Hi, we inspect flat glass at display makers' plants, and the microscopes we rent don't reach across today's panels. I'd like us to build our own: a floor-standing inspection microscope with a motorised stage, ten a year. It has to measure anywhere in a 600 x 600 mm field, move at 50 mm/s, and show positions in steps of 2 µm or finer. Panels weigh up to 10 kg and are up to 15 mm thick, and we light them from above and from below. It has to take the lenses and cameras we already own: M26 x 0.706 objectives with 45 mm parfocal length, five of them on board from 2.5x to 50x and changed from the desk, and C-mount cameras.

The plants are clean and dry, but their floors tremble from 10 Hz upward. No more than a tenth of that may reach the optics. We get a space of 2.0 x 1.8 m, 1.8 m high, one 100 V, 15 A socket and compressed air at 0.4 MPa. Our crew rolls the machine in, so keep it under 700 kg. The operator works from the front and lays panels in by hand with the sides open, so the moving stage mustn't press on a hand harder than the 140 N that ISO/TS 15066 allows.

On price, think upper middle. Spend on whatever keeps the picture still and the position true, and keep the rest plain. Our own people will service it on site with ordinary tools.

The designer's answer:

### What a 600 mm field asks for

A field of 600 mm needs 300 mm of travel each way. I allow 302 mm to the limit sensors and 305 mm to the buffers. The stage glass is 680 mm square, so it sweeps 1,280 mm in both directions.

The load cases are a 10 kg panel anywhere on the glass, floor tremor from 10 Hz, a hand caught by the stage, and rolling the whole machine. Masses below are estimates until the first machine is weighed.

### Five choices that set the layout

| Question | Chosen | Rejected | Why it loses |
|---|---|---|---|
| What moves? | Panel, under a fixed head | Head on a moving gantry | The lower lamp would need a second carriage to follow the lens |
| Table | Welded tube frame | Granite, 1,730 x 1,160 x 150 mm | 0.30 m³ x 2,900 kg/m³ = 870 kg, over the limit alone |
| Isolation | Air springs | Rubber that sags 5 mm | √(9.81/0.005)/2π = 7 Hz, which passes nearly all of a 10 Hz tremor |
| Screw lead | 16 mm | 5 mm | The same motor would press with 397 N |
| Bridge | Three legs | Four legs | The fourth would stand front left, where panels come in; three feet also sit without rocking |

### A table that floats at 1.6 Hz

About 460 kg floats on four springs, 1.13 kN each on average. On an 80 mm piston that is 0.22 MPa, well under the supply. With 1 litre of air, each spring's rate is 1.4 x 0.33 MPa x (50 cm²)² / 1 l, or about 11.5 N/mm. That gives 1.6 Hz, and 1/((10/1.6)² − 1) = 3% passes at 10 Hz before damping. The air tanks hang inside the 100 mm square legs.

Three valves keep the table level, since three points set a plane; one of them feeds both rear springs. Without air, the table sinks 3 mm onto four stop bolts.

The frame is 80 x 120 x 6 mm tube. Half of the 69 kg that moves in X, 340 N at the middle of a 1,570 mm tube, bends it 0.03 mm. Two steel beds carry the X rails 1,070 mm apart. They are welded on 3 mm too thick, then milled together with the bridge seats in one clamping, so the rails need no shims.

### Stage and saddle

Two aluminium girders, 85 mm deep, carry the Y rails. They hang down between the saddle bars, which gains depth without raising the stage. Two 4 mm plates, pinned underneath, keep the saddle square, because the X screw pushes at the front only. Both screws stay clear of the light's path, and the lower lamp stands between the plates.

The glass is 10 mm thick on eight levelling screws. I estimate 0.07 mm of sag with a panel, so the operator refocuses from field to field.

### Force on each axis

| Axis | Needs | Drive gives | Guides and screw |
|---|---|---|---|
| X | About 80 N, estimated | 0.297 N m x 2π x 0.9 / 16 mm = 105 N at 50 mm/s | About 0.2 kN on a carriage rated 11.4 kN; screw rated 5.4 kN |
| Y | Less, with 32 kg moving | 105 N, same drive | Same sizes |
| Focus | 6.3 kg x 9.81 = 62 N | 200 N | Two short rails, Tr8 x 2 screw |
| Nosepiece | 0.01 N m with one lens missing | 0.3 N m | In the bought unit |

At its full 2 A the stage motor would stall at 0.39 N m, which is 138 N on a hand. At the end of Y the stage stops 25 mm from the guard's top edge. A hand can be caught there, so the force limit has to protect it, and 2 N of margin is less than motors of one type differ. So both stage drivers are set to 1.8 A, a tenth less: 0.9 x 138 N = 124 N at stall. That is the steady push; 32 kg stopping from 50 mm/s on a hand of 75 N/mm adds a jolt, by itself 0.05 x √(32 x 75,000) = 77 N. At 50 mm/s the 117 N of full current falls to about 105 N, still more than the 80 N that I estimate for X.

### A head that can't drive a lens into the glass

The bridge is 125 x 75 x 6 mm tube. The third leg stands 465 mm in front of the rear arch and stops it from twisting under the head. The head stands on three hollow jack screws, which square it to the stage.

The focus slide hangs from the nut's plate on two shoulder screws, so the nut can only lift. A lens that lands bears with 62 N at most, and a sensor stops the motor within the 5 mm of lost motion. The 30 mm lift leaves 15.5 mm between the 50x lens and a 15 mm panel.

### Pieces for ten machines a year

At this volume nothing pays for a mould or a die.

| Pieces | Material | Process and what it asks |
|---|---|---|
| Stand, table and bridge tubes | S235 | Sawn or mitred, welded; closed tubes get a vent |
| Pads, seats, feet, caps | S235 | Laser-cut, tumbled, welded; seats and bridge feet milled afterwards |
| Rail beds | S235 flat | Welded, stress relieved, milled |
| Girders, stage bars, drive and focus blocks | 6061-T6 | Milled; girder notches take a 9 mm radius |
| Covers, guards, shelves, controller case | DC01 | Laser-cut, folded; inner radius equals thickness |
| Sensor flags, reader brackets | DC01 | Laser-cut, folded where needed, zinc plated |
| Bearing retainers, lift plate | S235 | Laser-cut, holes finished by drilling, tapping or reaming |
| Lamp pedestal, stage grips | 6061-T6 | Turned |
| Bearing spacers | 11SMnPb30 | Turned |
| Rack posts | Stainless 303 | Bright bar, faced and tapped |
| Panel stops | Acetal | Laser-cut |

Rails, ball screws, motors, air springs, 1 µm magnetic scales, nosepiece, illuminator, counter and monitor are bought.

### Leads and air

No cable goes to the stage: its scale strip and flag are passive, and the read head and sensors sit on the saddle. One chain serves the saddle. Its 38 mm radius is 5.4 diameters of the 7 mm motor cable. Each axis plugs into a junction box, and one cable goes on to the controller on the bottom shelf. Head and counter leads run down the rear right leg with slack for the float.

### Assembly and service

1. Weld, stress relieve, mill and paint the frames.
2. Fit feet, castors, springs and bottom shelf; lower the table on.
3. Fit the lower lamp, then lay the X rails.
4. Set the saddle square, ream and pin its plates, and mount it with the X drive.
5. Add the stage, Y drive and glass.
6. Bolt on the bridge and head, and square the head.
7. Fit covers, shelves and leads; float and calibrate.

Each screw drive is built on the bench and bolts on as a unit. The rail and screw covers come off with M4 screws.

### Check against the brief

| Target | Verdict |
|---|---|
| 600 x 600 mm field | Met: 302 mm each way to the sensors |
| 50 mm/s | To be tested: 105 N, against an estimated 80 N |
| 140 N on a hand | Not shown: 124 N steady with the drivers at 1.8 A, but the jolt can take it past 140 N; the guards need a soft edge, not in the model yet |
| Steps of 2 µm | Met: 1 µm; accuracy needs calibration |
| Panels of 10 kg, 15 mm | Met: 15.5 mm left under the 50x lens; the glass is stressed below 1 MPa and bears about 7 |
| Light from above and below | Met: 100 W above, 3 W below, both on the lens's axis |
| Our lenses and cameras | Met: five M26 places, changed by keypad; C-mount |
| A tenth of the tremor | To be tested: 3% calculated up and down; sideways, the diaphragms' rate has to be worked in |
| 2.0 x 1.8 x 1.8 m | Met: 1.73 x 1.58 x 1.58 m |
| 700 kg | To be weighed: about 600 kg |
| 100 V, 15 A | Met: about 300 W, 3 A |
| Air at 0.4 MPa | Met: a spring bears 2 kN; the front right one gets about 1.6 kN: 1.13 kN on average, 0.2 kN with stage and panel in its corner, 0.3 kN from shelves and bridge |
| Panels laid in from the front | To be tested: the stage comes within 25 mm of the front guard, but a large panel's rear edge goes in under the raised lenses |
| Service with ordinary tools | To be tested; the fasteners take hex keys, spanners and circlip pliers |
| Upper middle price | Not costed |

Weak spots still open:

- The X scale lies 582 mm behind the lens, the Y scale up to 680 mm beside it, so 10 µrad of yaw reads as 6 to 7 µm. The brief sets no accuracy; I have to ask.
- The shelves hang on the floating table, so a hand on the joystick shakes the picture; the joystick should move to the stand.
- A 600 mm panel pushed against its stops leaves a 35 mm strip on two edges out of the field; it has to be laid in centred until it gets stops that reach 35 mm further in and lift off before the lens comes down, since fixed ones, 2 mm high, would meet the 50x lens at the edge of a thin panel.
- Two castors carry 600 kg, with no margin if the others lift off; stronger ones must be chosen.
- The focus screw holds itself only while its friction stays above about 0.09; a finer lead or a brake would cure that.
- The chain's leads fill 15 of its 16 mm; it has to be wider.

design.py (build123d, millimetres) builds the pieces and their assembly, and ends with product, the parts list, where each made piece names the folder of its shop programs. Its other words: bodies: what moves as one, the first standing still; joins: how the copies of a body hold; joints: a tree, each at 0 in the pose drawn; after: joints that move first; holds_by: the pair that keeps a setting, or hand, or load; stops: copies that meet at the end of a range; couples: gears, screws, belts and cables; followers: pushed along until they touch; cables: drawn only; order: each copy with the way it comes from, and how far; show: about six seconds of the product at work; carries: the load of its use; yearly: how many are made in a year; spec: the ratings, loads, sizes and flows of such a product; drives: what moves each axis; tools: tool points with their payload; unit: two parts of one bought reducer or screw; tolerances: datums, sizes and fits that matter, by piece. Part 1 of 5:

FILE: design.py
"""Large-panel inspection microscope: a motorised 600 x 600 stage under a three-legged bridge, on an air-isolated stand."""

import contextlib
import math
from collections import defaultdict

from build123d import *


# ------------------------------------------------------------------ shop standards
UP, DOWN, LEFT, RIGHT, FRONT, BACK = (0, 0, 1), (0, 0, -1), (-1, 0, 0), (1, 0, 0), (0, -1, 0), (0, 1, 0)
SIDES = (-1, 1)
PITCH = {3: 0.5, 4: 0.7, 5: 0.8, 6: 1, 8: 1.25, 10: 1.5, 12: 1.75, 16: 2, 18: 1}  # M18 is a fine thread
TAP_DRILL = {3: 2.5, 4: 3.3, 5: 4.2, 6: 5, 8: 6.8, 10: 8.5, 12: 10.2, 16: 14, 18: 17}
CLEARANCE = {3: 3.4, 4: 4.5, 5: 5.5, 6: 6.6, 8: 9, 10: 11}
COUNTERBORE = {3: 6.5, 4: 8, 5: 9.5, 6: 11}
NUTS = {4: (7, 3.2), 6: (10, 5.2), 10: (16, 8.4), 16: (24, 14.8)}  # across flats, height
SHEET = 2  # covers, trays and brackets; the inner bend radius is the thickness
EDGE_BREAK = 0.25  # on cut edges that a hand meets: milled, or brushed on sheet that is too large for the tumbler
LEAD_IN, CORNER_R = 0.5, 9  # milled inside corners take a 16 mm cutter
VENT = 7  # lets the air out of a tube that is welded shut
DOWEL_D, DOWEL_L, DOWEL_TIGHT, DOWEL_FREE, DOWEL_PROUD, REAM_STOCK = 6, 16, 5.97, 6.02, 7, 0.2  # ISO 2338: pressed into one piece, a slip fit in the other

# ------------------------------------------------------------------ stand
LEG_X, LEG_Y = 670, 465
LEG_TUBE = (100, 100, 5, 8)  # width, height, wall, corner radius; a tapped wall is as thick as its screws
LOW_TUBE, TOP_TUBE = (75, 75, 6, 8), (60, 60, 4, 8)
LEG = LEG_TUBE[0]
FOOT_PLATE, FOOT_T, FOOT_Z, CAP_T, LEG_TOP = 115, 16, 54, 12, 615
LEG_Z = FOOT_Z + FOOT_T
LEG_L = LEG_TOP - CAP_T - LEG_Z
LOW_RAIL_TOP, TOP_RAIL_TOP = 160, 572
RAIL_LONG, RAIL_SHORT = 2 * LEG_X - LEG, 2 * LEG_Y - LEG
CASTOR_X, CASTOR_H, CASTOR_HOLES, CASTOR_TRAIL, WHEEL_D, WHEEL_W = 537, 83, 48, 26, 70, 28
REST_X, REST_BLOCK, REST_BLOCK_T = 560, 40, 12  # bolts that carry the table while the air is off
VALVE_X, VALVE_SCREW_Z, VALVE_SCREWS = 770, 542, 20
VALVE_REACH, LEVER_L, LEVER_T = VALVE_X - LEG_X - LEG / 2, 40, 4
LEVER_PIVOT = (VALVE_REACH - 16, 0, 76)
FEELER_X, FEELER_Z = LEG_X + LEG / 2 + LEVER_PIVOT[0] + LEVER_L, VALVE_SCREW_Z + LEVER_PIVOT[2] + LEVER_T / 2
REGULATOR_Z, REGULATOR_DROP, REGULATOR_SCREWS, AIR_PORTS = 402, 32, 56, (-12, 0, 12)
TRAY_W, TRAY_D, TRAY_LIP, TRAY_SCREWS_X = 570, 990, 20, (100, 470)  # bottom shelf
TRAY_EARTH_AT, TABLE_EARTH_AT = (125, 395), (430, -425)
SPRING_D, SPRING_H, PISTON_D, FLOAT = 125, 22, 80, 3
SIDE_FLOAT, SPRING_SCREWS, SPRING_SCREW_Z = 3, 112, 16.5
TANK_D, TANK_L = 76, 230  # each spring's damping tank hangs inside its leg; with 1 litre of air the table floats at 1.6 Hz

# ------------------------------------------------------------------ floating table
TABLE_X, TABLE_Y, TABLE_TOP = 865, 580, 785
TABLE_TUBE = (80, 120, 6, 9)
TUBE_W, TUBE_H = TABLE_TUBE[:2]
TUBE_CAP_T = 3
SIDE_X, LONG_Y, INNER_Y = TABLE_X - TUBE_W / 2, TABLE_Y - TUBE_W / 2, 160
LONG_L, SIDE_L = 2 * (TABLE_X - TUBE_W), 2 * (TABLE_Y - TUBE_CAP_T)
PAD, PAD_T, LONG_PAD = 70, 10, 300
PAD_X, PAD_Y = (-830, -498, -166, 166, 498, 830), TABLE_Y - PAD / 2
SIDE_PAD_Y, LONG_PAD_Y, LONG_PAD_HOLES = -340, 228, 220
SOLE_T, SOLE_W = 12, 180
SOLE_Z = TABLE_TOP - TUBE_H - PAD_T - SOLE_T
LIGHT_PLATE = (100, 380, 8)
LIGHT_SCREWS, PEDESTAL_D, PEDESTAL_H, PEDESTAL_FLANGE, PEDESTAL_PCD, PEDESTAL_TAP, LAMP_H = 60, 34, 92, 68, 54, 20, 55
CLIP_X, CLIP_Z, WRAP_D = (-165, 125, 315), 763, 48
STRAPS_Y, STRAP_D = (-410, 460), 4  # round the right side tube
WRAP_CLAMP_AT, WRAP_CLAMP_ARM = (16, 740), 42  # y and z of its screw, inside the right side tube
JUNCTION, JUNCTION_SOCKETS, JUNCTION_SCREWS = (100, 30, 20), (-33, -11, 11, 33), ((-44, -7), (44, -7))  # one for each axis
X_JUNCTION_AT, Y_JUNCTION_AT, Z_JUNCTION_AT, LEAD_PLUG_L = (400, -515), (-150, 380), (92, 205), 30

# ------------------------------------------------------------------ bridge
BRIDGE_TUBE = (125, 75, 6, 9)
BRIDGE_W, BRIDGE_H = BRIDGE_TUBE[:2]
BRIDGE_TOP, KNEE_Z, SLOPE = 1435, 1110, 45
ARCH_Y, SPUR_Y = 182.5, -282.5  # the rear arch, and the third leg in front of it
SEAT, SEAT_T, BRIDGE_FOOT_T, SEAT_BOLTS = (80, 200), 12, 10, (40, 164)
SEAT_DOWEL = (0, SEAT_BOLTS[1] / 2)
POST_Z = TABLE_TOP + SEAT_T + BRIDGE_FOOT_T
BEAM_Z = BRIDGE_TOP - BRIDGE_H / 2
BEAM_X = SIDE_X - (BEAM_Z - KNEE_Z) / math.tan(math.radians(SLOPE))
SHOULDER_L = (BEAM_Z - KNEE_Z) / math.sin(math.radians(SLOPE))
MITRE = SLOPE / 2
HEAD_FACE, STUB_L = 140, 150
CROSS_X = HEAD_FACE + BRIDGE_W / 2
DIAGONAL_RUN = BEAM_X - STUB_L - CROSS_X
DIAGONAL_L = DIAGONAL_RUN / math.cos(math.radians(SLOPE))
CROSS_Y = SPUR_Y + DIAGONAL_RUN
CROSS_L = ARCH_Y - BRIDGE_W / 2 - CROSS_Y
HANGER_W, HANGER_H, HANGER_T, GUSSET_T, GUSSET_W = 60, 133, 12, 10, 70
HANGER_BOLTS_Y, HANGER_BOLTS_Z, CROSS_BOLT_Y = 175, (1242, 1325), 45
GUSSET_SCREWS = ((30, -18), (58, -18))  # spare fixings for the head's accessories
DECK_GAP, DECK_LIP, DECK_SKIRT = 10, 30, 16  # the counter's platform
DECK_X, DECK_Y, DECK_CORNER = (145, 550), (-345, 165), 360
DECK_SCREWS = ((470, -315), (CROSS_X, -40), (CROSS_X, 145), (500, 145))
CLEAT_AT, CLEAT, CLEAT_SCREWS = (104, 150), (72, 40, 6), 50
COUNTER, COUNTER_AT, COUNTER_FEET, COUNTER_SCREWS = (278, 55, 120), (396, -255), 8, 160

# ------------------------------------------------------------------ guides and screw drives
FIELD = 600
LIMIT, TRAVEL = FIELD / 2 + 2, FIELD // 2 + 5  # each way: to where a limit sensor trips, and to the buffers
RAIL_W, RAIL_H, RAIL_PITCH, RAIL_SINK = 15, 15, 60, 5.3  # size 15 profile rail
GUIDE_H, CARRIAGE_W, CARRIAGE_L, CARRIAGE_HOLES = 28, 34, 61.4, 26
X_RAIL_L, Y_RAIL_L, Z_RAIL_L = 1240, 1100, 140
SHOULDER_H = 2
SCREW_D, SCREW_LEAD, SCREW_L, AXIS_H = 16, 16, 694, 30  # the steep lead and a small motor keep the thrust under 140 N, which a hand bears
NUT_D, NUT_FLANGE_T, NUT_BLOCK_L, NUT_PCD, NUT_BLOCK_W = 28, 10, 40, 38, 52
NUT_FLOAT = 0.5  # the nut centres itself on the screw, and its flange is tightened last, at the motor's end of the travel
FIXED_BEARING, FLOAT_BEARING = (12, 28, 8), (10, 26, 8)  # 7001 and 6000: bore, outside, width
HOUSING_W, HOUSING_L, BEARING_WALL, MOTOR_WALL, HOUSING_FLOOR, BEARING_LIP = 60, 76, 20, 10, 10, 23
HOUSING_SCREWS = [(x, s) for x in (-21, 21) for s in (-30, -56)]
HOUSING_DOWELS, SUPPORT_DOWELS = [(0, s) for s in (-30, -56)], 22
RETAINER, RETAINER_T, RETAINER_HOLES, BUFFER_T = 46, 6, 33, 10
CLAMP_GAP = 0.2  # the bearings stand proud of the housing, so that the retainer preloads them
SPACER_D, SPACER_BORE, SPACER_L = 17, 12.2, 8
SUPPORT_L, SUPPORT_H, SUPPORT_LIP, SUPPORT_SCREWS = 20, 48, 8, 44
NUT_S = RETAINER_T + BUFFER_T + TRAVEL + NUT_FLANGE_T + NUT_BLOCK_L / 2  # from the screw's shoulder to the nut block's middle
SUPPORT_S = SCREW_L - SUPPORT_LIP + SUPPORT_L / 2
MOTOR, MOTOR_L, MOTOR_HOLES, MOTOR_PILOT, MOTOR_SHAFT, MOTOR_FLAT = 56.4, 41, 47.14, 38.1, 6.35, 2.7  # NEMA 23
COUPLING_S, COUPLING_L, COUPLING_D, COUPLING_SCREWS = -70, 32, 26, (8, 26)
ARM_T, ARM_SCREWS, ARM_ROWS = 10, 22, 16
SENSOR_W, SENSOR_H, SENSOR_SCREW, SENSOR_GAP = 12, 8, 12, 2  # the gap is half the sensing range
SENSOR_EARLY = 2.5  # a sensor trips while the flag's edge is still this far from its middle
STRIP, READER, READER_GAP, READER_SCREWS = (644, 10, 2), (36, 14, 7.5), 1, 24

# ------------------------------------------------------------------ X axis
X_RAIL_Y, X_SCREW_Y, X_CARRIAGES = 535, 602, 280
BED_L, BED_T, BED_Y = 1540, 14, (502, 632)
FACING_STOCK = 3  # the beds and the bridge seats are welded on this much thicker, and milled in one clamping
BED_TOP, BED_SEAT = TABLE_TOP + BED_T, (-RAIL_W / 2, RAIL_W / 2 + 5)
X_FLAG_X, X_SENSOR_Y, FLAG_W, FLAG_SCREWS = 60, 562, 30, 16
SENSOR_REACH = LIMIT + FLAG_W / 2 + SENSOR_EARLY
X_SENSORS = [X_FLAG_X + k * SENSOR_REACH for k in (-1, 0, 1)]
X_LEAD_HOLES, LEAD_HOLE_Y, LEAD_HOLE = (*X_SENSORS[:2], 520), 592, 20  # the plugs pass through
X_STRIP_Y, CHAIN_Y, CHAIN_X, CHAIN_SCREWS, CHAIN_HOLE_X = 582, 610, 80, 30, 150
CHAIN_INSIDE, CHAIN_OUTSIDE, CHAIN_R = (16, 10), (21, 15), 38  # width and height; the links stop at a radius that the motor cable bears
CHAIN_BRACKET_W, CHAIN_BRACKET_T, CHAIN_BRACKET_KNEE = 36, 4, 25

# ------------------------------------------------------------------ covers and guards
COVER_L, COVER_D, COVER_Z, COVER_H, COVER_Y = 1570, 70, 788, 109, 640
POST_X, POST_W, POST_T, POST_H, POST_SCREWS = (-726, -245, 245, 726), 60, 6, 108, 40
COVER_SCREWS_Z = (803, 882)
GUARD_Z, GUARD_KNEE, GUARD_LEAN, GUARD_TOP = 866, 898, 40, 963

# ------------------------------------------------------------------ saddle and Y axis
BAR_W, BAR_T, BAR_LIP = 60, 25, 3
BAR_Z = BED_TOP - SHOULDER_H + GUIDE_H
Y_RAIL_X, Y_CARRIAGES = 355, 210
GIRDER_T, GIRDER_H, GIRDER_Z, GIRDER_NOTCH_Y, GIRDER_SCREWS = 30, 85, 805, 495, 22
GIRDER_L, BAR_L = 2 * X_RAIL_Y + BAR_W, 2 * Y_RAIL_X + GIRDER_T
SHEAR_T, SHEAR_Y, SHEAR_SCREWS_Y, SHEAR_DOWELS_Y = 4, (50, 490), (70, 270, 470), (120, 420)  # two plates keep the saddle square; the lower lamp passes between them
Y_SCREW_Z, Y_SENSOR_Z, Y_SENSORS, Y_READER_Z = 855, 878, (-SENSOR_REACH, -60, SENSOR_REACH), 858
INNER_CLIPS_Y, INNER_CLIPS_Z, OUTER_CLIPS_Y, BAR_CLIPS_X, BAR_CLIPS_Y = (-180, 100, 250, 410), 848, (200, 450), (-200, -60, 200), 548
Y_COVER_L, Y_COVER_W, Y_COVER_Z, STANDOFF_L = 990, 45, (836, 912), 65
STANDOFFS = [(y, z) for y in (-483, 483) for z in (846, 868)]

# ------------------------------------------------------------------ stage
STAGE, WINDOW, GLASS, GLASS_T = 700, 660, 680, 10
FRAME_H, FRAME_SIDE, RIM_H, RIM_GAP = 32, 48, 15, 2
FRAME_END, REBATE = (STAGE - WINDOW) / 2, (GLASS - WINDOW) / 2 + 0.5
FRAME_X = WINDOW / 2 + FRAME_SIDE
FRAME_Z = GIRDER_Z + GIRDER_H + GUIDE_H
GLASS_TOP = FRAME_Z + FRAME_H + RIM_H
CORNER_SCREWS_X, RIM_SCREWS, RIM_SCREW_LINE = (339, 355), (-270, -90, 90, 270), 345
GRIP_D, GRIP_L = 14, 18
END_BEVEL = 8  # the end bars meet the guards' slope with a face, not an edge
GLASS_LIFT, GLASS_SCREWS, GLASS_SCREW_L, LEVEL_LINE = 1, (-160, 160), 12, 335.5  # the glass stands on eight levelling screws, and eight more clamp its edges
PANEL_STOP, PANEL_STOPS_X, PANEL_STOP_SCREWS = (32, 15, 2), (-220, 220), 20  # low and short enough for the lenses to swing past

# ------------------------------------------------------------------ focus unit and optics, measured from the arm's underside
FOCUS, FOCUS_OVER, PARFOCAL, NOSEPIECE_H = 30, 2, 45, 60
HEAD_Z = GLASS_TOP + PARFOCAL + NOSEPIECE_H + FOCUS
FOCUS_UNDER, BACKSTOP = 0.3, 1  # past the glass: to the stop screw as it is set for the bare stage, and to the end of the slot
LIFT_OFF, LIFT_T, LIFT_W, HANG_D, HANG_L, HANG_BORE, HANG_SCREWS = 5, 6, 50, 6, 20, 6.1, 38  # the slide hangs from the nut's plate by two shoulder screws, so the nut only lifts it
STOP_SCREW_AT, STOP_SCREW_L, SET_PIN_Z = (97, -56), 50, 185  # it is set for panels up to 18 thick
BASE_T, SLIDE_T, SLIDE_W, SLIDE_TOP, HEAD_ARM_T, HEAD_ARM_REACH = 15, 12, 90, 225, 20, 40
HEAD_WASHERS = {6: (17, 6.4, 3), 8: (21, 8.4, 4)}  # DIN 7349: outside, bore, thickness
HEAD_SETTING, HEAD_GAP = 1.5, 2  # the head stands on three hollow jack screws, which square it to the stage, and shifts this far each way on its bolts
JACK_D, JACK_L, JACK_NUT = 18, 30, (24, 6)
BASE_BACK = HEAD_FACE - HEAD_GAP
BASE_X = BASE_BACK - BASE_T
SLIDE_X = BASE_X - GUIDE_H - SLIDE_T / 2
BASE_OUTLINE = [(-70, 95), (85, 95), (117, 127), (210, 127), (210, 250), (112, 250), (112, 320), (0, 320), (-70, 250)]
Z_RAIL_Y, Z_RAIL_Z, Z_CARRIAGE_Z, Z_SCREW_X, STOP_PIN_Z = 26, 170, 190, BASE_X - 22, 125
STOP_PIN_D, STOP_PIN_SEAT = 10, 9.97
Z_MOTOR_Z, Z_PLATE_T, Z_PLATE_W, Z_PLATE_SCREWS, Z_MOTOR_HOLES, Z_MOTOR_PILOT = 280, 10, 50, 14, 31, 22  # NEMA 17
Z_LEAD, Z_SCREW_L, Z_BLOCK_T, Z_BLOCK_SCREWS, Z_NUT_PCD = 2, 75, 12, 25, 16
Z_BLOCK_X, Z_BLOCK_Y, Z_BLOCK_TOP = (68, Z_SCREW_X + 6), (-66, 26), SLIDE_TOP + Z_BLOCK_T
LIFT_TOP, LANDING_SENSOR_AT = Z_BLOCK_TOP + HANG_L, (76, -8)  # it trips when the plate has sunk 2: the slide has landed on its stop or on the work
Z_SENSOR_Y, Z_FLAG_Z, Z_FLAG_H, Z_FLAG_SCREWS = 58, 150, 20, 10
Z_SENSOR_Z = Z_FLAG_Z + Z_FLAG_H / 2 + FOCUS_OVER / 2 + SENSOR_EARLY  # upper limit
BRACE_T, BRACE_SCREWS = 4, ((55, 10), (75, 10), (SLIDE_X, 50), (SLIDE_X, 95))
SLIDE_SCREWS, LAMP_SCREWS, LIGHT_HOLE = 50, (56, 70), 24
DOVETAIL_W, DOVETAIL_H, DOVETAIL_ANGLE, DOVETAIL_SCREW_AT = 46, 10, 60, (-8, -17.5, 5)  # the nosepiece slides in up to the round end; the set screw's tip enters a pocket
DOVETAIL_MOUTH = DOVETAIL_W - 2 * DOVETAIL_H / math.tan(math.radians(DOVETAIL_ANGLE))
ILLUMINATOR_H, TUBE_L, TURRET_TILT, TURRET_APEX = 60, 165, 15, 124  # the 180 mm lens lies in the foot of the tube, the sensor 17.5 above its top
OBJECTIVES = {"10x": 38.5, "20x": 43.5, "50x": 44.5, "2.5x": 34, "5x": 33}  # length under the shoulder

# ------------------------------------------------------------------ shelves and rack
SHELF_W, SHELF_X, SHELF_Z, LEFT_SHELF_D, RIGHT_SHELF_D = 485, 588, 765, 300, 317
SHELF_T, SHELF_H, SHELF_TIP, SHELF_FLAT = 3, 75, 16, 100
SHELF_SCREWS = [(x, z) for x in (-170, 0, 170) for z in (-40, -16)]  # the upper row takes the pull of the top
HOSE_SLOT_AT, HOSE_SLOT, STOP_LEAD_AT, STOP_LEAD_HOLE = (118, -85), (140, 30), (-62, -85), 20
RACK_POSTS = [(x, y) for x in (-223, 223) for y in (-300, -58)]
RACK_Z, RACK_BACK, RACK_LIP, RACK_CORNER, RACK_POST_D, RACK_POST_TAP = (612, 551), 40, 16, 35, 14, 12
LONG_POST_L, SHORT_POST_L = SHELF_Z - SHELF_T - RACK_Z[0], RACK_Z[0] - SHEET - RACK_Z[1]
MONITOR, MONITOR_TILT = (230, 195), 9
MONITOR_PORTS = ((158, 38, 4), (118, 14, 6), (98, 14, 6), (62, 12, 8))  # in its right side: height, length, width
KEYPAD_SLOPE, KEYPAD_BUTTONS = 12, ((0, 78), (26, 78), (3, 51), (29, 51), (31, 16))

# ------------------------------------------------------------------ stage controller
CASE, CASE_T, CASE_LIP, CASE_FOOT, CASE_AT = (158, 250, 68), 1.5, 18, 4, (151, -255)
CASE_SCREWS_Y, CASE_SCREWS_Z, CASE_FEET = 200, 12, (126, 220)
ROCKER_AT, ROCKER_CUT, FRONT_SOCKETS = (61, 46), (13, 19.2), ((-53, 18), (-19, 18))
INLET_AT, INLET_CUT, INLET_PINS = (-52, 38), (27.5, 32), [(-7, 3), (7, 3), (0, 7)]  # IEC C14: live, neutral and earth, seen from outside
REAR_SOCKETS = {"X": (-10, 48), "Y": (22, 48), "Z": (54, 48), "joystick": (6, 20), "stop": (38, 20)}
SOCKET_SIZES, SOCKET_NUTS = {"X": 16, "Y": 16, "Z": 16, "joystick": 12, "stop": 20}, {12: 15, 16: 19, 20: 24}  # only X and Y, which are wired alike, take the same plug
BOND_AT, COVER_BOND_AT, VENTS_Y = (20, 100), (72, 52), range(-20, 51, 10)  # the cover's earth wire; the vents end well short of the inlet
SUPPLY, SUPPLY_AT, SUPPLY_HOLES, EARTH_AT = (129, 97, 30), (-8, -51), (105, 77), (-55, 100)
BLADES, BLADE_Z, EARTH_PIN = 12.7, 6, (0, -5.9)  # JIS C 8303, from the middle of a plug
OUTLETS = (180, 260, 340, 420, 500, 580)  # along the outlet strip
BOARD, BOARD_AT, BOARD_Z = (140, 80, 1.6), (0, 45), 8
BOARD_HOLES = [(x, y) for x in (-65, -21, 21, 65) for y in (-35, 35)]
BOARD_PLUGS = {"X": (-42, 32), "Y": (0, 32), "Z": (42, 32), "joystick": (-4, -32), "stop": (36, -32), "24 V": (53, -32), "host 1": (-52, -32), "host 2": (-38, -32)}


# ================================================================== features
def span(size, middle=0):
    return middle - size / 2, middle + size / 2


def grid(width, depth, x=0, y=0):
    return [(x + i * width / 2, y + j * depth / 2) for i in SIDES for j in SIDES]


def ring(diameter, angles):
    return [(diameter / 2 * math.cos(math.radians(a)), diameter / 2 * math.sin(math.radians(a))) for a in angles]


def rail_holes(length):
    count = (length - 12) // RAIL_PITCH + 1
    return [(k - (count - 1) / 2) * RAIL_PITCH for k in range(count)]


def facing(way, points):
    """Places on a face that looks that way."""
    return [Location(Plane(point, z_dir=way)) for point in points]


def level(z, points, way=UP):
    return facing(way, [(x, y, z) for x, y in points])


def block(x, y, z, mode=Mode.ADD):
    with Locations((x[0], y[0], z[0])):
        Box(x[1] - x[0], y[1] - y[0], z[1] - z[0], align=Align.MIN, mode=mode)


def boss(places, diameter, height):
    with Locations(*places):
        Cylinder(diameter / 2, height, align=(Align.CENTER, Align.CENTER, Align.MIN))


def rod(diameter, z0, z1):
    boss([Pos(0, 0, z0)], diameter, z1 - z0)


def drilled(places, diameter, depth):
    with Locations(*places):
        Cylinder(diameter / 2, depth, align=(Align.CENTER, Align.CENTER, Align.MAX), mode=Mode.SUBTRACT)


def countersunk(places, diameter):
    with Locations(*places):
        Cone(0, diameter / 2, diameter / 2, align=(Align.CENTER, Align.CENTER, Align.MAX), mode=Mode.SUBTRACT)


def bored(places, diameter, depth):
    """A seat with its lead-in."""
    drilled(places, diameter, depth)
    with Locations(*places):
        Cone(diameter / 2, diameter / 2 + LEAD_IN, LEAD_IN, align=(Align.CENTER, Align.CENTER, Align.MAX), mode=Mode.SUBTRACT)


def clear(places, size, depth, sunk=0):
    """Clearance holes for screws of that size, counterbored if the head is sunk."""
    drilled(places, CLEARANCE[size], depth)
    if sunk:
        drilled(places, COUNTERBORE[size], sunk)


def tapped(places, size, depth, blind=False):
    drilled(places, size, depth)
    if blind:
        drilled(places, TAP_DRILL[size], depth + math.ceil(3 * PITCH[size]))


def reamed(places, diameter, depth, blind=False, pointed=False):
    pilot, floor = round(diameter) - REAM_STOCK, depth + 2
    drilled(places, diameter, depth)
    if blind:
        drilled(places, pilot, floor)
    if pointed:  # by a 118 degree twist drill
        with Locations(*[place * Pos(0, 0, -floor) for place in places]):
            Cone(0, pilot / 2, 0.3 * pilot, align=(Align.CENTER, Align.CENTER, Align.MAX), mode=Mode.SUBTRACT)


def dovetail(start, play=0, mode=Mode.ADD):
    """From x = start to a round end on the z axis."""
    height = DOVETAIL_H - 4 * play
    mouth = DOVETAIL_MOUTH / 2 - play
    root = mouth + height / math.tan(math.radians(DOVETAIL_ANGLE))
    prism(across_x(start), [(-mouth, 0), (mouth, 0), (root, height), (-root, height)], -start, mode=mode)
    with BuildSketch(across_x(0)) as flank:
        Polygon((0, 0), (mouth, 0), (root, height), (0, height), align=None)
    revolve(flank.sketch, Axis((0, 0, 0), DOWN), 180, mode=mode)


def hexagon(z, across_flats, height, mode=Mode.ADD):
    with BuildSketch(Plane.XY.offset(z)) as outline:
        RegularPolygon(across_flats / 2, 6, major_radius=False)
    extrude(outline.sketch, amount=height, mode=mode)


def slab(plane, width, depth, radius, height, at=((0, 0),), mode=Mode.ADD):
    """Rectangles with round corners, raised from a plane."""
    with BuildSketch(plane) as outline:
        with Locations(*at):
            if 2 * radius < min(width, depth):
                RectangleRounded(width, depth, radius)
            else:
                SlotOverall(max(width, depth), min(width, depth), rotation=90 * (depth > width))
    extrude(outline.sketch, amount=height, dir=plane.z_dir, mode=mode)


def prism(plane, corners, height, radius=0, rounded=None, mode=Mode.ADD):
    """A polygon raised from a plane; the corners listed in rounded, or all, take the radius."""
    with BuildSketch(plane) as outline:
        Polygon(*corners, align=None)
        if radius:
            fillet([outline.vertices().sort_by_distance((*corners[k], 0))[0] for k in rounded or range(len(corners))], radius)
    extrude(outline.sketch, amount=height, dir=plane.z_dir, mode=mode)


def turned(profile):
    with BuildSketch(Plane.XZ) as section:
        Polygon(*profile, align=None)
    revolve(section.sketch, Axis.Z)


def folded(plane, line, length, t=SHEET):
    """Sheet that lies to the left of a line, bent at its corners."""
    near = [Vector(*p) for p in line]
    left = [Vector(a.Y - b.Y, b.X - a.X).normalized() for a, b in zip(near, near[1:])]
    far = [p + (m + n) * (t / (1 + m.dot(n))) for p, m, n in zip(near, left[:1] + left, left + left[-1:])]
    with BuildSketch(plane) as section:
        Polygon(*[(p.X, p.Y) for p in near + far[::-1]], align=None)
        for a, b, m, n in zip(near[1:], far[1:], left, left[1:]):
            outer, inner = (a, b) if m.cross(n).Z > 0 else (b, a)
            fillet(section.vertices().sort_by_distance(outer)[0], 2 * t)
            fillet(section.vertices().sort_by_distance(inner)[0], t)
    extrude(section.sketch, amount=length, dir=plane.z_dir)


def break_edges(sheet, size, t=SHEET):
    """A chamfer on both sides of a sheet, round its outline and its cut-outs but not its screw holes; size 0 leaves it as cut."""
    normals = defaultdict(list)
    for face in sheet.faces():
        for edge in face.edges():
            normals[edge].append(face.normal_at(edge @ 0.5))
    sharp = [edge for edge, pair in normals.items() if len(pair) == 2 and pair[0].dot(pair[1]) < 0.99]
    screw_holes = [edge for edge in sharp if edge.is_closed and 2 * edge.radius <= max(CLEARANCE.values())]
    if size:
        chamfer([edge for edge in sharp if abs(edge.length - t) > 0.01 and edge not in screw_holes], size)


def across_x(x):
    """The y-z plane at x, raised toward +x."""
    return Plane.YZ.offset(x)


def across_y(y):
    """The x-z plane at y, raised toward -y."""
    return Plane.XZ.offset(-y)


def tube(section, x0, x1, start=(0, 0), end=(0, 0)):
    """Hollow section along x; each end is cut at (mitre, bevel)."""
    width, height, wall, radius = section
    with BuildSketch(across_x(x0 - width)) as outline:
        RectangleRounded(width, height, radius)
        RectangleRounded(width - 2 * wall, height - 2 * wall, radius - wall, mode=Mode.SUBTRACT)
    extrude(outline.sketch, amount=x1 - x0 + 2 * width)
    for x, angles, keep in ((x0, start, Keep.TOP), (x1, end, Keep.BOTTOM)):
        split(bisect_by=Plane((x, 0, 0), z_dir=(1, *(-math.tan(math.radians(a)) for a in angles))), keep=keep)


# ================================================================== stand
def leg(valve=False, regulator=False):
    """Drawn lying along x from its foot; +z is the side that faces outward."""
    with BuildPart() as part:
        tube(LEG_TUBE, 0, LEG_L)
        if valve:
            tapped(level(LEG / 2, [(VALVE_SCREW_Z - LEG_Z, y) for y in span(VALVE_SCREWS)]), 5, LEG_TUBE[2])
        if regulator:
            tapped(facing(BACK, [(REGULATOR_Z - REGULATOR_DROP - LEG_Z, LEG / 2, z) for z in span(REGULATOR_SCREWS)]), 5, LEG_TUBE[2])
    return part.part


def make_plain_leg():
    return leg()


def make_valve_leg():
    return leg(valve=True)


def make_regulator_leg():
    return leg(valve=True, regulator=True)


def make_foot_plate():
    with BuildPart() as part:
        slab(Plane.XY, FOOT_PLATE, FOOT_PLATE, 3, FOOT_T)
        tapped([Pos(0, 0, FOOT_T)], 16, FOOT_T)
    return part.part


def make_leg_cap():
    with BuildPart() as part:
        slab(Plane.XY, LEG, LEG, LEG_TUBE[3], CAP_T)
        drilled([Pos(0, 0, CAP_T)], TANK_D + 1, CAP_T)
        tapped(level(CAP_T, ring(SPRING_SCREWS, (45, 225))), 5, CAP_T)
    return part.part


def make_lower_long_rail():
    half, wall = LOW_TUBE[1] / 2, LOW_TUBE[2]
    with BuildPart() as part:
        tube(LOW_TUBE, *span(RAIL_LONG))
        bored(level(-half, [(0, 0)], DOWN), VENT, wall)
        tapped(level(-half, [p for s in SIDES for p in grid(CASTOR_HOLES, CASTOR_HOLES, s * CASTOR_X)], DOWN), 6, wall)
        tapped(level(half, [(x, 0) for x in TRAY_SCREWS_X]), 5, wall)
    return part.part


def vented_tube(section, length):
    with BuildPart() as part:
        tube(section, *span(length))
        drilled(level(-section[1] / 2, [(0, 0)], DOWN), VENT, section[2])
    return part.part


def make_lower_short_rail():
    return vented_tube(LOW_TUBE, RAIL_SHORT)


def make_upper_long_rail():
    with BuildPart() as part:
        tube(TOP_TUBE, *span(RAIL_LONG))
        clear(level(TOP_TUBE[1] / 2, [(s * REST_X, 0) for s in SIDES]), 10, TOP_TUBE[2])
    return part.part


def make_upper_short_rail():
    return vented_tube(TOP_TUBE, RAIL_SHORT)


def make_rest_block():
    with BuildPart() as part:
        slab(Plane.XY, REST_BLOCK, REST_BLOCK - 8, 3, REST_BLOCK_T)
        tapped([Pos(0, 0, REST_BLOCK_T)], 10, REST_BLOCK_T)
    return part.part


def make_bottom_shelf(edge_break=EDGE_BREAK):
    between = 2 * LEG_Y - LOW_TUBE[0] - 15  # the lips hang between the rails
    with BuildPart() as part:
        slab(Plane.XY.offset(-SHEET), TRAY_W - 6 * SHEET, TRAY_D, 5, SHEET, at=[(TRAY_W / 2, 0)])
        folded(across_y(between / 2), [(TRAY_W, -TRAY_LIP), (TRAY_W, 0), (0, 0), (0, -TRAY_LIP)], between)
        clear(level(0, [(x, s * LEG_Y) for x in TRAY_SCREWS_X for s in SIDES]), 5, SHEET)
        clear(level(0, [TRAY_EARTH_AT]), 4, SHEET)
        break_edges(part, edge_break)
    return part.part


# ================================================================== floating table
def make_side_tube():
    """Drawn lying along x; +y is the side that faces inward."""
    with BuildPart() as part:
        tube(TABLE_TUBE, *span(SIDE_L))
        drilled(level(-TUBE_H / 2, [(0, 0)], DOWN), VENT, TABLE_TUBE[2])
        tapped(facing(BACK, [(WRAP_CLAMP_AT[0], TUBE_W / 2, WRAP_CLAMP_AT[1] - TABLE_TOP + TUBE_H / 2)]), 6, TABLE_TUBE[2])
    return part.part


def make_front_tube():
    top = SHELF_Z - TABLE_TOP + TUBE_H / 2
    with BuildPart() as part:
        tube(TABLE_TUBE, *span(LONG_L))
        bored(level(-TUBE_H / 2, [(0, 0)], DOWN), VENT, TABLE_TUBE[2])
        tapped(facing(FRONT, [(s * SHELF_X + x, -TUBE_W / 2, top + z) for s in SIDES for x, z in SHELF_SCREWS]), 6, TABLE_TUBE[2])
    return part.part


def make_rear_tube():
    return vented_tube(TABLE_TUBE, LONG_L)


def make_inner_tube():
    with BuildPart() as part:
        tube(TABLE_TUBE, *span(LONG_L))
        bored(level(-TUBE_H / 2, [(0, 0)], DOWN), VENT, TABLE_TUBE[2])
        tapped(level(TUBE_H / 2, [(x, 0) for x in span(LIGHT_SCREWS)]), 6, TABLE_TUBE[2])
    return part.part


def make_tube_cap():
    with BuildPart() as part:
        slab(Plane.XY, TUBE_W, TUBE_H, TABLE_TUBE[3], TUBE_CAP_T)
    return part.part


def make_pad():
    with BuildPart() as part:
        slab(Plane.XY, PAD, PAD, 2, PAD_T)
        tapped([Pos(0, 0, PAD_T)], 8, PAD_T)
    return part.part


def make_long_pad():
    with BuildPart() as part:
        slab(Plane.XY, PAD, LONG_PAD, 2, PAD_T)
        tapped(level(PAD_T, [(0, y) for y in span(LONG_PAD_HOLES)]), 8, PAD_T)
    return part.part


def make_long_sole():
    middle = TABLE_Y - SOLE_W / 2
    with BuildPart() as part:
        slab(Plane.XY, 2 * TABLE_X, SOLE_W, 2, SOLE_T)
        clear(level(SOLE_T, [(x, PAD_Y - middle) for x in PAD_X]), 8, SOLE_T)
        clear(level(SOLE_T, [(s * LEG_X, LEG_Y - middle) for s in SIDES]), 10, SOLE_T)
        tapped(level(SOLE_T, [(s * FEELER_X, LEG_Y - middle) for s in SIDES]), 6, SOLE_T)
        tapped(level(SOLE_T, [(-X_JUNCTION_AT[0] - x, y - X_JUNCTION_AT[1] - middle) for x, y in JUNCTION_SCREWS]), 4, SOLE_T)
        clear(level(SOLE_T, [(-TABLE_EARTH_AT[0], -TABLE_EARTH_AT[1] - middle)]), 4, SOLE_T)
    return part.part


def make_short_sole():
    with BuildPart() as part:
        slab(Plane.XY, PAD, 2 * (TABLE_Y - SOLE_W) - 1, 2, SOLE_T)
        clear(level(SOLE_T, [(0, y) for y in (SIDE_PAD_Y, *span(LONG_PAD_HOLES, LONG_PAD_Y))]), 8, SOLE_T)
    return part.part


def make_bridge_seat():
    with BuildPart() as part:
        slab(Plane.XY, *SEAT, 3, SEAT_T)
        tapped(level(SEAT_T, grid(*SEAT_BOLTS)), 10, SEAT_T)
        reamed(level(SEAT_T, [SEAT_DOWEL]), DOWEL_TIGHT, SEAT_T)
    return part.part


def make_light_plate(edge_break=EDGE_BREAK):
    width, length, t = LIGHT_PLATE
    with BuildPart() as part:
        slab(Plane.XY, width, length, 5, t)
        clear(level(t, grid(LIGHT_SCREWS, 2 * INNER_Y)), 6, t)
        tapped(level(t, ring(PEDESTAL_PCD, range(90, 360, 120))), 5, t)
        drilled([Pos(0, 0, t)], TAP_DRILL[16], t)
        break_edges(part, edge_break, t)
    return part.part


def make_light_pedestal():
    t, r, flange = LIGHT_PLATE[2], PEDESTAL_D / 2, PEDESTAL_FLANGE / 2
    with BuildPart() as part:
        turned([(0, 0), (flange, 0), (flange, t - LEAD_IN), (flange - LEAD_IN, t), (r, t), (r, PEDESTAL_H - LEAD_IN), (r - LEAD_IN, PEDESTAL_H), (0, PEDESTAL_H)])
        drilled([Pos(0, 0, PEDESTAL_H)], TAP_DRILL[16], PEDESTAL_H)  # the lamp's lead runs down inside
        tapped([Pos(0, 0, PEDESTAL_H)], 16, PEDESTAL_TAP)
        clear(level(t, ring(PEDESTAL_PCD, range(90, 360, 120))), 5, t)
    return part.part


# ================================================================== bridge: each tube lies along x, with +z or +y toward the inside of its bend
def make_bridge_foot():
    with BuildPart() as part:
        slab(Plane.XY, *SEAT, 3, BRIDGE_FOOT_T)
        clear(level(BRIDGE_FOOT_T, grid(*SEAT_BOLTS)), 10, BRIDGE_FOOT_T)
        reamed(level(BRIDGE_FOOT_T, [SEAT_DOWEL]), DOWEL_FREE, BRIDGE_FOOT_T)
        drilled([Pos(0, 0, BRIDGE_FOOT_T)], 2 * VENT, BRIDGE_FOOT_T)
    return part.part


def make_bridge_post():
    with BuildPart() as part:
        tube(BRIDGE_TUBE, 0, KNEE_Z - POST_Z, end=(0, -MITRE))
    return part.part


def make_bridge_shoulder():
    with BuildPart() as part:
        tube(BRIDGE_TUBE, 0, SHOULDER_L, (0, MITRE), (0, -MITRE))
    return part.part


def make_bridge_beam():
    points = [*DECK_SCREWS[2:], *[(x, CLEAT_AT[1]) for x in span(CLEAT_SCREWS, CLEAT_AT[0])]]
    with BuildPart() as part:
        tube(BRIDGE_TUBE, 0, 2 * BEAM_X, (0, MITRE), (0, -MITRE))
        tapped(level(-BRIDGE_H / 2, [(BEAM_X - x, y - ARCH_Y) for x, y in points], DOWN), 5, BRIDGE_TUBE[2])
    return part.part


def make_bridge_stub():
    x, y = DECK_SCREWS[0]
    with BuildPart() as part:
        tube(BRIDGE_TUBE, 0, STUB_L, (0, MITRE), (-MITRE, 0))
        tapped(level(-BRIDGE_H / 2, [(BEAM_X - x, y - SPUR_Y)], DOWN), 5, BRIDGE_TUBE[2])
    return part.part


def make_bridge_diagonal():
    with BuildPart() as part:
        tube(BRIDGE_TUBE, 0, DIAGONAL_L, (MITRE, 0), (-MITRE, 0))
    return part.part


def make_bridge_cross_tube():
    with BuildPart() as part:
        tube(BRIDGE_TUBE, 0, CROSS_L, start=(MITRE, 0))
        tapped(level(-BRIDGE_H / 2, [(DECK_SCREWS[1][1] - CROSS_Y, 0)], DOWN), 5, BRIDGE_TUBE[2])
        tapped(facing(FRONT, [(CROSS_BOLT_Y - CROSS_Y, -BRIDGE_W / 2, 0)]), 6, BRIDGE_TUBE[2])
    return part.part


def make_head_bracket():
    top = BRIDGE_TOP - BRIDGE_H
    with BuildPart() as part:
        prism(across_x(0), [(-HANGER_W / 2, 0), (-HANGER_W / 2, -HANGER_H), (HANGER_W / 2, -HANGER_H), (HANGER_W / 2, 0)], HANGER_T, 3, (1, 2))
        tapped(facing(LEFT, [(0, HANGER_BOLTS_Y - ARCH_Y, z - top) for z in HANGER_BOLTS_Z]), 8, HANGER_T)
    return part.part


def make_bracket_gusset():
    with BuildPart() as part:
        prism(across_y(0), [(0, 0), (0, 4 - HANGER_H), (10, 4 - HANGER_H), (GUSSET_W, -20), (GUSSET_W, 0)], GUSSET_T)
        tapped(facing(FRONT, [(x, -GUSSET_T, z) for x, z in GUSSET_SCREWS]), 6, GUSSET_T)
    return part.part


def make_counter_deck(edge_break=EDGE_BREAK):
    (x0, x1), (y0, y1), edge = DECK_X, DECK_Y, 3 * SHEET
    skirt = (SPUR_Y + BRIDGE_W / 2 + 10, ARCH_Y - BRIDGE_W / 2 - 10)
    with BuildPart() as part:
        prism(Plane.XY, [(DECK_CORNER, y0 + edge), (x1 - edge, y0 + edge), (x1 - edge, y1), (x0, y1), (x0, y0 + edge + DECK_CORNER - x0)], SHEET, 5, (2, 3, 4))
        folded(across_x(DECK_CORNER), [(y0, DECK_LIP), (y0, 0), (y0 + 2 * edge, 0)], x1 - edge - DECK_CORNER)
        folded(across_y(skirt[1]), [(x1, SHEET - DECK_SKIRT), (x1, SHEET), (x1 - 2 * edge, SHEET)], skirt[1] - skirt[0])
        clear(level(SHEET, DECK_SCREWS), 5, SHEET)
        clear(level(SHEET, [(x, COUNTER_AT[1]) for x in span(COUNTER_SCREWS, COUNTER_AT[0])]), 4, SHEET)
        break_edges(part, edge_break)
    return part.part


def make_cable_cleat():
    with BuildPart() as part:
        slab(Plane.XY, *CLEAT[:2], 4, CLEAT[2])
        clear(level(CLEAT[2], [(x, 0) for x in span(CLEAT_SCREWS)]), 5, CLEAT[2])
    return part.part


# ================================================================== X axis: beds and covers are drawn as the front ones, the beds from the rail's centre line
def bed():
    block(span(BED_L), (X_RAIL_Y - BED_Y[1], X_RAIL_Y - BED_Y[0]), (0, BED_T))
    block(span(BED_L), BED_SEAT, (BED_T - SHOULDER_H, BED_T), Mode.SUBTRACT)  # the rail lies against the outer shoulder
    tapped(level(BED_T - SHOULDER_H, [(x, 0) for x in rail_holes(X_RAIL_L)]), 4, BED_T - SHOULDER_H)
    tapped(facing(FRONT, [(x, X_RAIL_Y - BED_Y[1], BED_T / 2) for post in POST_X for x in span(POST_SCREWS, post)]), 4, 12, blind=True)


def drive_feet():
    """The screws that hold a drive down: across it, and along it from the middle of the travel."""
    return [(x, NUT_S - s) for x, s in HOUSING_SCREWS + [(x, SUPPORT_S) for x in span(SUPPORT_SCREWS)]]


def drive_dowels():
    """The pins that keep a drive in line with its rail: across it, and along it from the screw's shoulder."""
    return HOUSING_DOWELS + [(x, SUPPORT_S) for x in span(SUPPORT_DOWELS)]


def make_front_bed():
    with BuildPart() as part:
        bed()
        tapped(level(BED_T, [(along, X_RAIL_Y - X_SCREW_Y + across) for across, along in drive_feet()]), 5, BED_T)
        tapped(level(BED_T, [(x + SENSOR_SCREW, X_RAIL_Y - X_SENSOR_Y) for x in X_SENSORS]), 3, 7, blind=True)
        reamed(level(BED_T, [(NUT_S - s, X_RAIL_Y - X_SCREW_Y + across) for across, s in drive_dowels()]), DOWEL_TIGHT, BED_T)
        bored(level(BED_T, [(x, X_RAIL_Y - LEAD_HOLE_Y) for x in X_LEAD_HOLES]), LEAD_HOLE, BED_T)
    return part.part


def make_rear_bed():
    with BuildPart() as part:
        bed()
        tapped(level(BED_T, [(-CHAIN_X, y) for y in span(CHAIN_SCREWS, X_RAIL_Y - CHAIN_Y)]), 4, BED_T)
        bored(level(BED_T, [(-CHAIN_HOLE_X, X_RAIL_Y - CHAIN_Y)]), 24, BED_T)
    return part.part


def make_cover_post():
    feet = facing(FRONT, [(x, -POST_T, BED_T / 2) for x in span(POST_SCREWS)])
    with BuildPart() as part:
        slab(across_y(0), POST_W, POST_H, 2, POST_T, at=[(0, POST_H / 2)])
        clear(feet, 4, POST_T)
        countersunk(feet, 9)
        tapped(facing(FRONT, [(0, -POST_T, z - TABLE_TOP) for z in COVER_SCREWS_Z]), 4, POST_T)
    return part.part


def make_beam_cover(edge_break=EDGE_BREAK):
    half = COVER_L / 2
    with BuildPart() as part:
        folded(across_x(2 * SHEET - half), [(COVER_D, COVER_H), (0, COVER_H), (0, 0)], COVER_L - 4 * SHEET)
        folded(Plane.XY, [(-half, COVER_D), (-half, 0), (half, 0), (half, COVER_D)], COVER_H - 2 * SHEET)
        clear(facing(FRONT, [(x, 0, z - COVER_Z) for x in POST_X for z in COVER_SCREWS_Z]), 4, SHEET)
        break_edges(part, edge_break)
    return part.part


def make_guard(edge_break=EDGE_BREAK):
    knee, top = GUARD_KNEE - GUARD_Z, GUARD_TOP - GUARD_Z
    with BuildPart() as part:
        folded(across_x(-COVER_L / 2), [(-SHEET - GUARD_LEAN, top), (-SHEET - GUARD_LEAN, knee + GUARD_LEAN), (-SHEET, knee), (-SHEET, 0)], COVER_L)
        fillet(part.edges().filter_by(Axis.Y).group_by(Axis.Z)[-1], 12)
        clear(facing(FRONT, [(x, -SHEET, COVER_SCREWS_Z[1] - GUARD_Z) for x in POST_X]), 4, SHEET)
        break_edges(part, edge_break)
    return part.part


def make_x_flag():
    toe, heel = span(SENSOR_W + 2, X_RAIL_Y - X_SENSOR_Y)
    drop = BAR_Z - BED_TOP - SENSOR_H - SENSOR_GAP - SHEET
    with BuildPart() as part:
        folded(across_x(-FLAG_W / 2), [(0, 0), (heel, 0), (heel, -drop), (toe, -drop)], FLAG_W)  # its foot covers the sensor's face
        clear(level(0, [(x, -8) for x in span(FLAG_SCREWS)]), 4, SHEET)
    return part.part


def make_x_reader_bracket():
    reach, drop = X_STRIP_Y - X_RAIL_Y - BAR_W / 2, BAR_Z - BED_TOP - STRIP[2] - READER_GAP - READER[2]
    with BuildPart() as part:
        folded(across_x(-READER[0] / 2), [(0, BAR_T - 3), (0, -drop), (reach + 8, -drop)], READER[0])
        clear(facing(FRONT, [(x, 0, BAR_T / 2) for x in span(FLAG_SCREWS)]), 4, SHEET)
        clear(level(SHEET - drop, [(x, reach) for x in span(READER_SCREWS)]), 3, SHEET)
    return part.part


def make_chain_bracket():
    reach, knee, t = CHAIN_Y - X_RAIL_Y, CHAIN_BRACKET_KNEE, CHAIN_BRACKET_T
    rise = BED_TOP + 2 * CHAIN_R - BAR_Z - BAR_T - t  # cranked at 45 degrees, up to the chain's upper run
    with BuildPart() as part:
        folded(across_x(-CHAIN_BRACKET_W / 2), [(-10, 0), (knee, 0), (knee + rise, rise), (reach + 20, rise)], CHAIN_BRACKET_W, t)
        fillet(part.edges().filter_by(Axis.Z), 4)
        clear(level(t, [(x, 0) for x in span(FLAG_SCREWS)]), 4, t)
        tapped(level(rise + t, [(0, y) for y in span(CHAIN_SCREWS, reach)]), 4, t)
    return part.part


# ================================================================== screw drive, alike for X and Y: z along the screw from its shoulder, the seat at -y
def make_drive_housing():
    with BuildPart() as part:
        block(span(HOUSING_W), span(2 * AXIS_H), (-HOUSING_L, -CLAMP_GAP))
        block(span(HOUSING_W), (HOUSING_FLOOR - AXIS_H, AXIS_H), (MOTOR_WALL - HOUSING_L, -BEARING_WALL), Mode.SUBTRACT)
        drilled([Pos()], BEARING_LIP, BEARING_WALL)
        bored([Pos(0, 0, -CLAMP_GAP)], FIXED_BEARING[1], 2 * FIXED_BEARING[2] - CLAMP_GAP)
        bored(level(-HOUSING_L, [(0, 0)], DOWN), MOTOR_PILOT + 0.1, MOTOR_WALL)
        tapped(level(-CLAMP_GAP, grid(RETAINER_HOLES, RETAINER_HOLES)), 4, 12, blind=True)
        tapped(level(-HOUSING_L, grid(MOTOR_HOLES, MOTOR_HOLES), DOWN), 4, MOTOR_WALL, blind=True)
        clear(facing(BACK, [(x, HOUSING_FLOOR - AXIS_H, s) for x, s in HOUSING_SCREWS]), 5, HOUSING_FLOOR)
        reamed(facing(FRONT, [(x, -AXIS_H, s) for x, s in HOUSING_DOWELS]), DOWEL_FREE, HOUSING_FLOOR)
    return part.part

def make_bearing_retainer():
    with BuildPart() as part:
        slab(Plane.XY, RETAINER, RETAINER, 5, RETAINER_T)
        drilled([Pos(0, 0, RETAINER_T)], BEARING_LIP, RETAINER_T)
        clear(level(RETAINER_T, grid(RETAINER_HOLES, RETAINER_HOLES)), 4, RETAINER_T)
    return part.part


def make_bearing_spacer():
    with BuildPart() as part:
        rod(SPACER_D, 0, SPACER_L)
        drilled([Pos(0, 0, SPACER_L)], SPACER_BORE, SPACER_L)
    return part.part


def make_end_support():
    with BuildPart() as part:
        block(span(HOUSING_W), (-AXIS_H, SUPPORT_H - AXIS_H), span(SUPPORT_L))
        drilled([Pos(0, 0, SUPPORT_L / 2)], BEARING_LIP - 1, SUPPORT_L)
        bored([Pos(0, 0, SUPPORT_L / 2)], FLOAT_BEARING[1], SUPPORT_L - SUPPORT_LIP + 2)  # the outer ring floats
        clear(facing(BACK, [(x, SUPPORT_H - AXIS_H, 0) for x in span(SUPPORT_SCREWS)]), 5, SUPPORT_H)
        reamed(facing(FRONT, [(x, -AXIS_H, 0) for x in span(SUPPORT_DOWELS)]), DOWEL_FREE, DOWEL_PROUD + 1, blind=True)
    return part.part


def nut_seat():
    flange = -NUT_BLOCK_L / 2
    bored(level(flange, [(0, 0)], DOWN), NUT_D + NUT_FLOAT, NUT_BLOCK_L)
    tapped(level(flange, ring(NUT_PCD, range(45, 360, 90)), DOWN), 5, 12, blind=True)


def make_x_nut_block():
    half, seat, reach = NUT_BLOCK_W / 2, BAR_Z + BAR_T - BED_TOP - AXIS_H, X_SCREW_Y - X_RAIL_Y
    with BuildPart() as part:
        prism(Plane.XY.offset(-NUT_BLOCK_L / 2), [(half, -seat), (half, seat + ARM_T), (-reach - 20, seat + ARM_T), (-reach - 20, seat), (-half, seat), (-half, -seat)], NUT_BLOCK_L, CORNER_R, (4,))
        nut_seat()
        clear(facing(BACK, [(x, seat + ARM_T, s) for x, s in grid(ARM_SCREWS, ARM_SCREWS, -reach)]), 5, ARM_T)
    return part.part


def make_y_nut_block():
    half, seat, reach = NUT_BLOCK_W / 2, BAR_L / 2 + AXIS_H - FRAME_X, FRAME_Z + FRAME_H / 2 - Y_SCREW_Z
    with BuildPart() as part:
        prism(Plane.XY.offset(-NUT_BLOCK_L / 2), [(half, -seat), (half, seat), (-half, seat), (-half, ARM_T - seat), (-reach - FRAME_H / 2, ARM_T - seat), (-reach - FRAME_H / 2, -seat)], NUT_BLOCK_L, CORNER_R, (3,))
        nut_seat()
        clear(facing(BACK, [(x, ARM_T - seat, s) for x, s in grid(ARM_ROWS, ARM_SCREWS, -reach)]), 5, ARM_T)
    return part.part


# ================================================================== saddle
def saddle_bar():
    block(span(BAR_L), span(BAR_W), (0, BAR_T))
    clear(level(BAR_T, [p for s in SIDES for p in grid(CARRIAGE_HOLES, CARRIAGE_HOLES, s * X_CARRIAGES)]), 4, BAR_T, sunk=5)
    clear(level(BAR_T, grid(2 * Y_RAIL_X, GIRDER_SCREWS)), 6, BAR_T)
    reamed(level(BAR_T, [(x, 0) for x in span(2 * Y_RAIL_X)]), DOWEL_FREE, BAR_T)


def make_saddle_front_bar():
    with BuildPart() as part:
        saddle_bar()
        block(span(BAR_L), (CARRIAGE_W / 2, BAR_W / 2), (-BAR_LIP, 0))  # the master rail's carriages lie against this edge
        tapped(level(BAR_T, grid(ARM_SCREWS, ARM_SCREWS)), 5, 12, blind=True)
        tapped(level(0, [(x, -8) for x in span(FLAG_SCREWS, X_FLAG_X)], DOWN), 4, 10, blind=True)
    return part.part


def make_saddle_rear_bar():
    with BuildPart() as part:
        saddle_bar()
        tapped(level(BAR_T, [(x, 0) for x in span(FLAG_SCREWS, CHAIN_X)]), 4, 10, blind=True)
        tapped(facing(BACK, [(x, BAR_W / 2, BAR_T / 2) for x in span(FLAG_SCREWS)]), 4, 10, blind=True)
    return part.part


def girder():
    """Drawn lying along x, with its outer side toward -y."""
    end, notch, step, top = GIRDER_L / 2, GIRDER_NOTCH_Y, BAR_Z + BAR_T - GIRDER_Z, GIRDER_H + SHOULDER_H
    prism(across_y(GIRDER_T / 2), [(-notch, 0), (notch, 0), (notch, step), (end, step), (end, top), (-end, top), (-end, step), (-notch, step)], GIRDER_T, CORNER_R, (2, 7))
    block(span(GIRDER_L), (-RAIL_W / 2, GIRDER_T / 2), (GIRDER_H, top), Mode.SUBTRACT)  # the rail lies against the outer shoulder
    tapped(level(GIRDER_H, [(x, 0) for x in rail_holes(Y_RAIL_L)]), 4, 12, blind=True)
    tapped(level(step, [(x, 0) for s in SIDES for x in span(GIRDER_SCREWS, s * X_RAIL_Y)], DOWN), 6, 17, blind=True)
    reamed(level(step, [(s * X_RAIL_Y, 0) for s in SIDES], DOWN), DOWEL_TIGHT, DOWEL_L - DOWEL_PROUD, blind=True)
    tapped(level(0, [(s * y, 0) for s in SIDES for y in SHEAR_SCREWS_Y], DOWN), 5, 14, blind=True)
    reamed(level(0, [(s * y, 0) for s in SIDES for y in SHEAR_DOWELS_Y], DOWN), DOWEL_TIGHT, DOWEL_L - SHEAR_T, blind=True, pointed=True)


def make_left_girder():
    with BuildPart() as part:
        girder()
        tapped(facing(BACK, [(-y - SENSOR_SCREW, GIRDER_T / 2, Y_SENSOR_Z - GIRDER_Z) for y in Y_SENSORS]), 3, 7, blind=True)
        tapped(facing(FRONT, [(x, -GIRDER_T / 2, Y_READER_Z - GIRDER_Z) for x in span(FLAG_SCREWS)]), 4, 10, blind=True)
    return part.part


def make_right_girder():
    with BuildPart() as part:
        girder()
        tapped(facing(FRONT, [(along, -GIRDER_T / 2, Y_SCREW_Z - GIRDER_Z + across) for across, along in drive_feet()]), 5, 15, blind=True)
        reamed(facing(FRONT, [(NUT_S - s, -GIRDER_T / 2, Y_SCREW_Z - GIRDER_Z + across) for across, s in drive_dowels()]), DOWEL_TIGHT, DOWEL_L - DOWEL_PROUD, blind=True)
        tapped(facing(FRONT, [(y, -GIRDER_T / 2, z - GIRDER_Z) for y, z in STANDOFFS]), 4, 10, blind=True)
    return part.part


def make_shear_plate(edge_break=EDGE_BREAK):
    """Drawn as the rear one, from the middle of the saddle."""
    near, far = SHEAR_Y
    with BuildPart() as part:
        slab(Plane.XY, BAR_L, far - near, 5, SHEAR_T, at=[(0, (near + far) / 2)])
        clear(level(SHEAR_T, [(s * Y_RAIL_X, y) for s in SIDES for y in SHEAR_SCREWS_Y]), 5, SHEAR_T)
        reamed(level(SHEAR_T, [(s * Y_RAIL_X, y) for s in SIDES for y in SHEAR_DOWELS_Y]), DOWEL_FREE, SHEAR_T)
        tapped([Pos(Y_JUNCTION_AT) * hole for hole in level(SHEAR_T, JUNCTION_SCREWS)], 4, SHEAR_T)
        break_edges(part, edge_break, SHEAR_T)
    return part.part


def make_y_cover(edge_break=EDGE_BREAK):
    low, top = Y_COVER_Z
    with BuildPart() as part:
        folded(across_y(Y_COVER_L / 2), [(SHEET, 0), (SHEET, top - low), (SHEET - Y_COVER_W, top - low)], Y_COVER_L)
        clear(facing(RIGHT, [(SHEET, y, z - low) for y, z in STANDOFFS]), 4, SHEET)
        break_edges(part, edge_break)
    return part.part


def make_y_reader_bracket():
    offset, rise = FRAME_X + STRIP[2] + READER_GAP + READER[2] - BAR_L / 2, FRAME_Z + FRAME_H / 2 - Y_READER_Z
    with BuildPart() as part:
        folded(across_y(READER[0] / 2), [(0, -8), (0, 22), (-offset, 22), (-offset, rise + 8)], READER[0])
        clear(facing(RIGHT, [(0, y, 0) for y in span(FLAG_SCREWS)]), 4, SHEET)
        clear(facing(RIGHT, [(-offset, y, rise) for y in span(READER_SCREWS)]), 3, SHEET)
    return part.part


# ================================================================== stage: each bar lies along x, its inner face on y = 0 and its outside toward -y
def levelling_holes():
    """The key reaches each screw from below, with the glass in place."""
    places = level(FRAME_H, [(x, WINDOW / 2 - LEVEL_LINE) for x in GLASS_SCREWS])
    drilled(places, TAP_DRILL[4], FRAME_H)
    tapped(places, 4, 10)


def stage_side():
    block(span(WINDOW), (-FRAME_SIDE, 0), (0, FRAME_H))
    levelling_holes()
    clear(level(FRAME_H, [p for s in SIDES for p in grid(CARRIAGE_HOLES, CARRIAGE_HOLES, s * Y_CARRIAGES, WINDOW / 2 - Y_RAIL_X)]), 4, FRAME_H, sunk=7)
    tapped(level(FRAME_H, [(x, WINDOW / 2 - RIM_SCREW_LINE) for x in RIM_SCREWS]), 3, 10, blind=True)
    for s in SIDES:
        tapped(facing((s, 0, 0), [(s * WINDOW / 2, WINDOW / 2 - x, FRAME_H / 2) for x in CORNER_SCREWS_X]), 5, 18, blind=True)


def make_stage_left_bar():
    with BuildPart() as part:
        stage_side()
        tapped(facing(BACK, [(x, 0, FRAME_H / 2) for x in span(FLAG_SCREWS)]), 4, 10, blind=True)
    return part.part
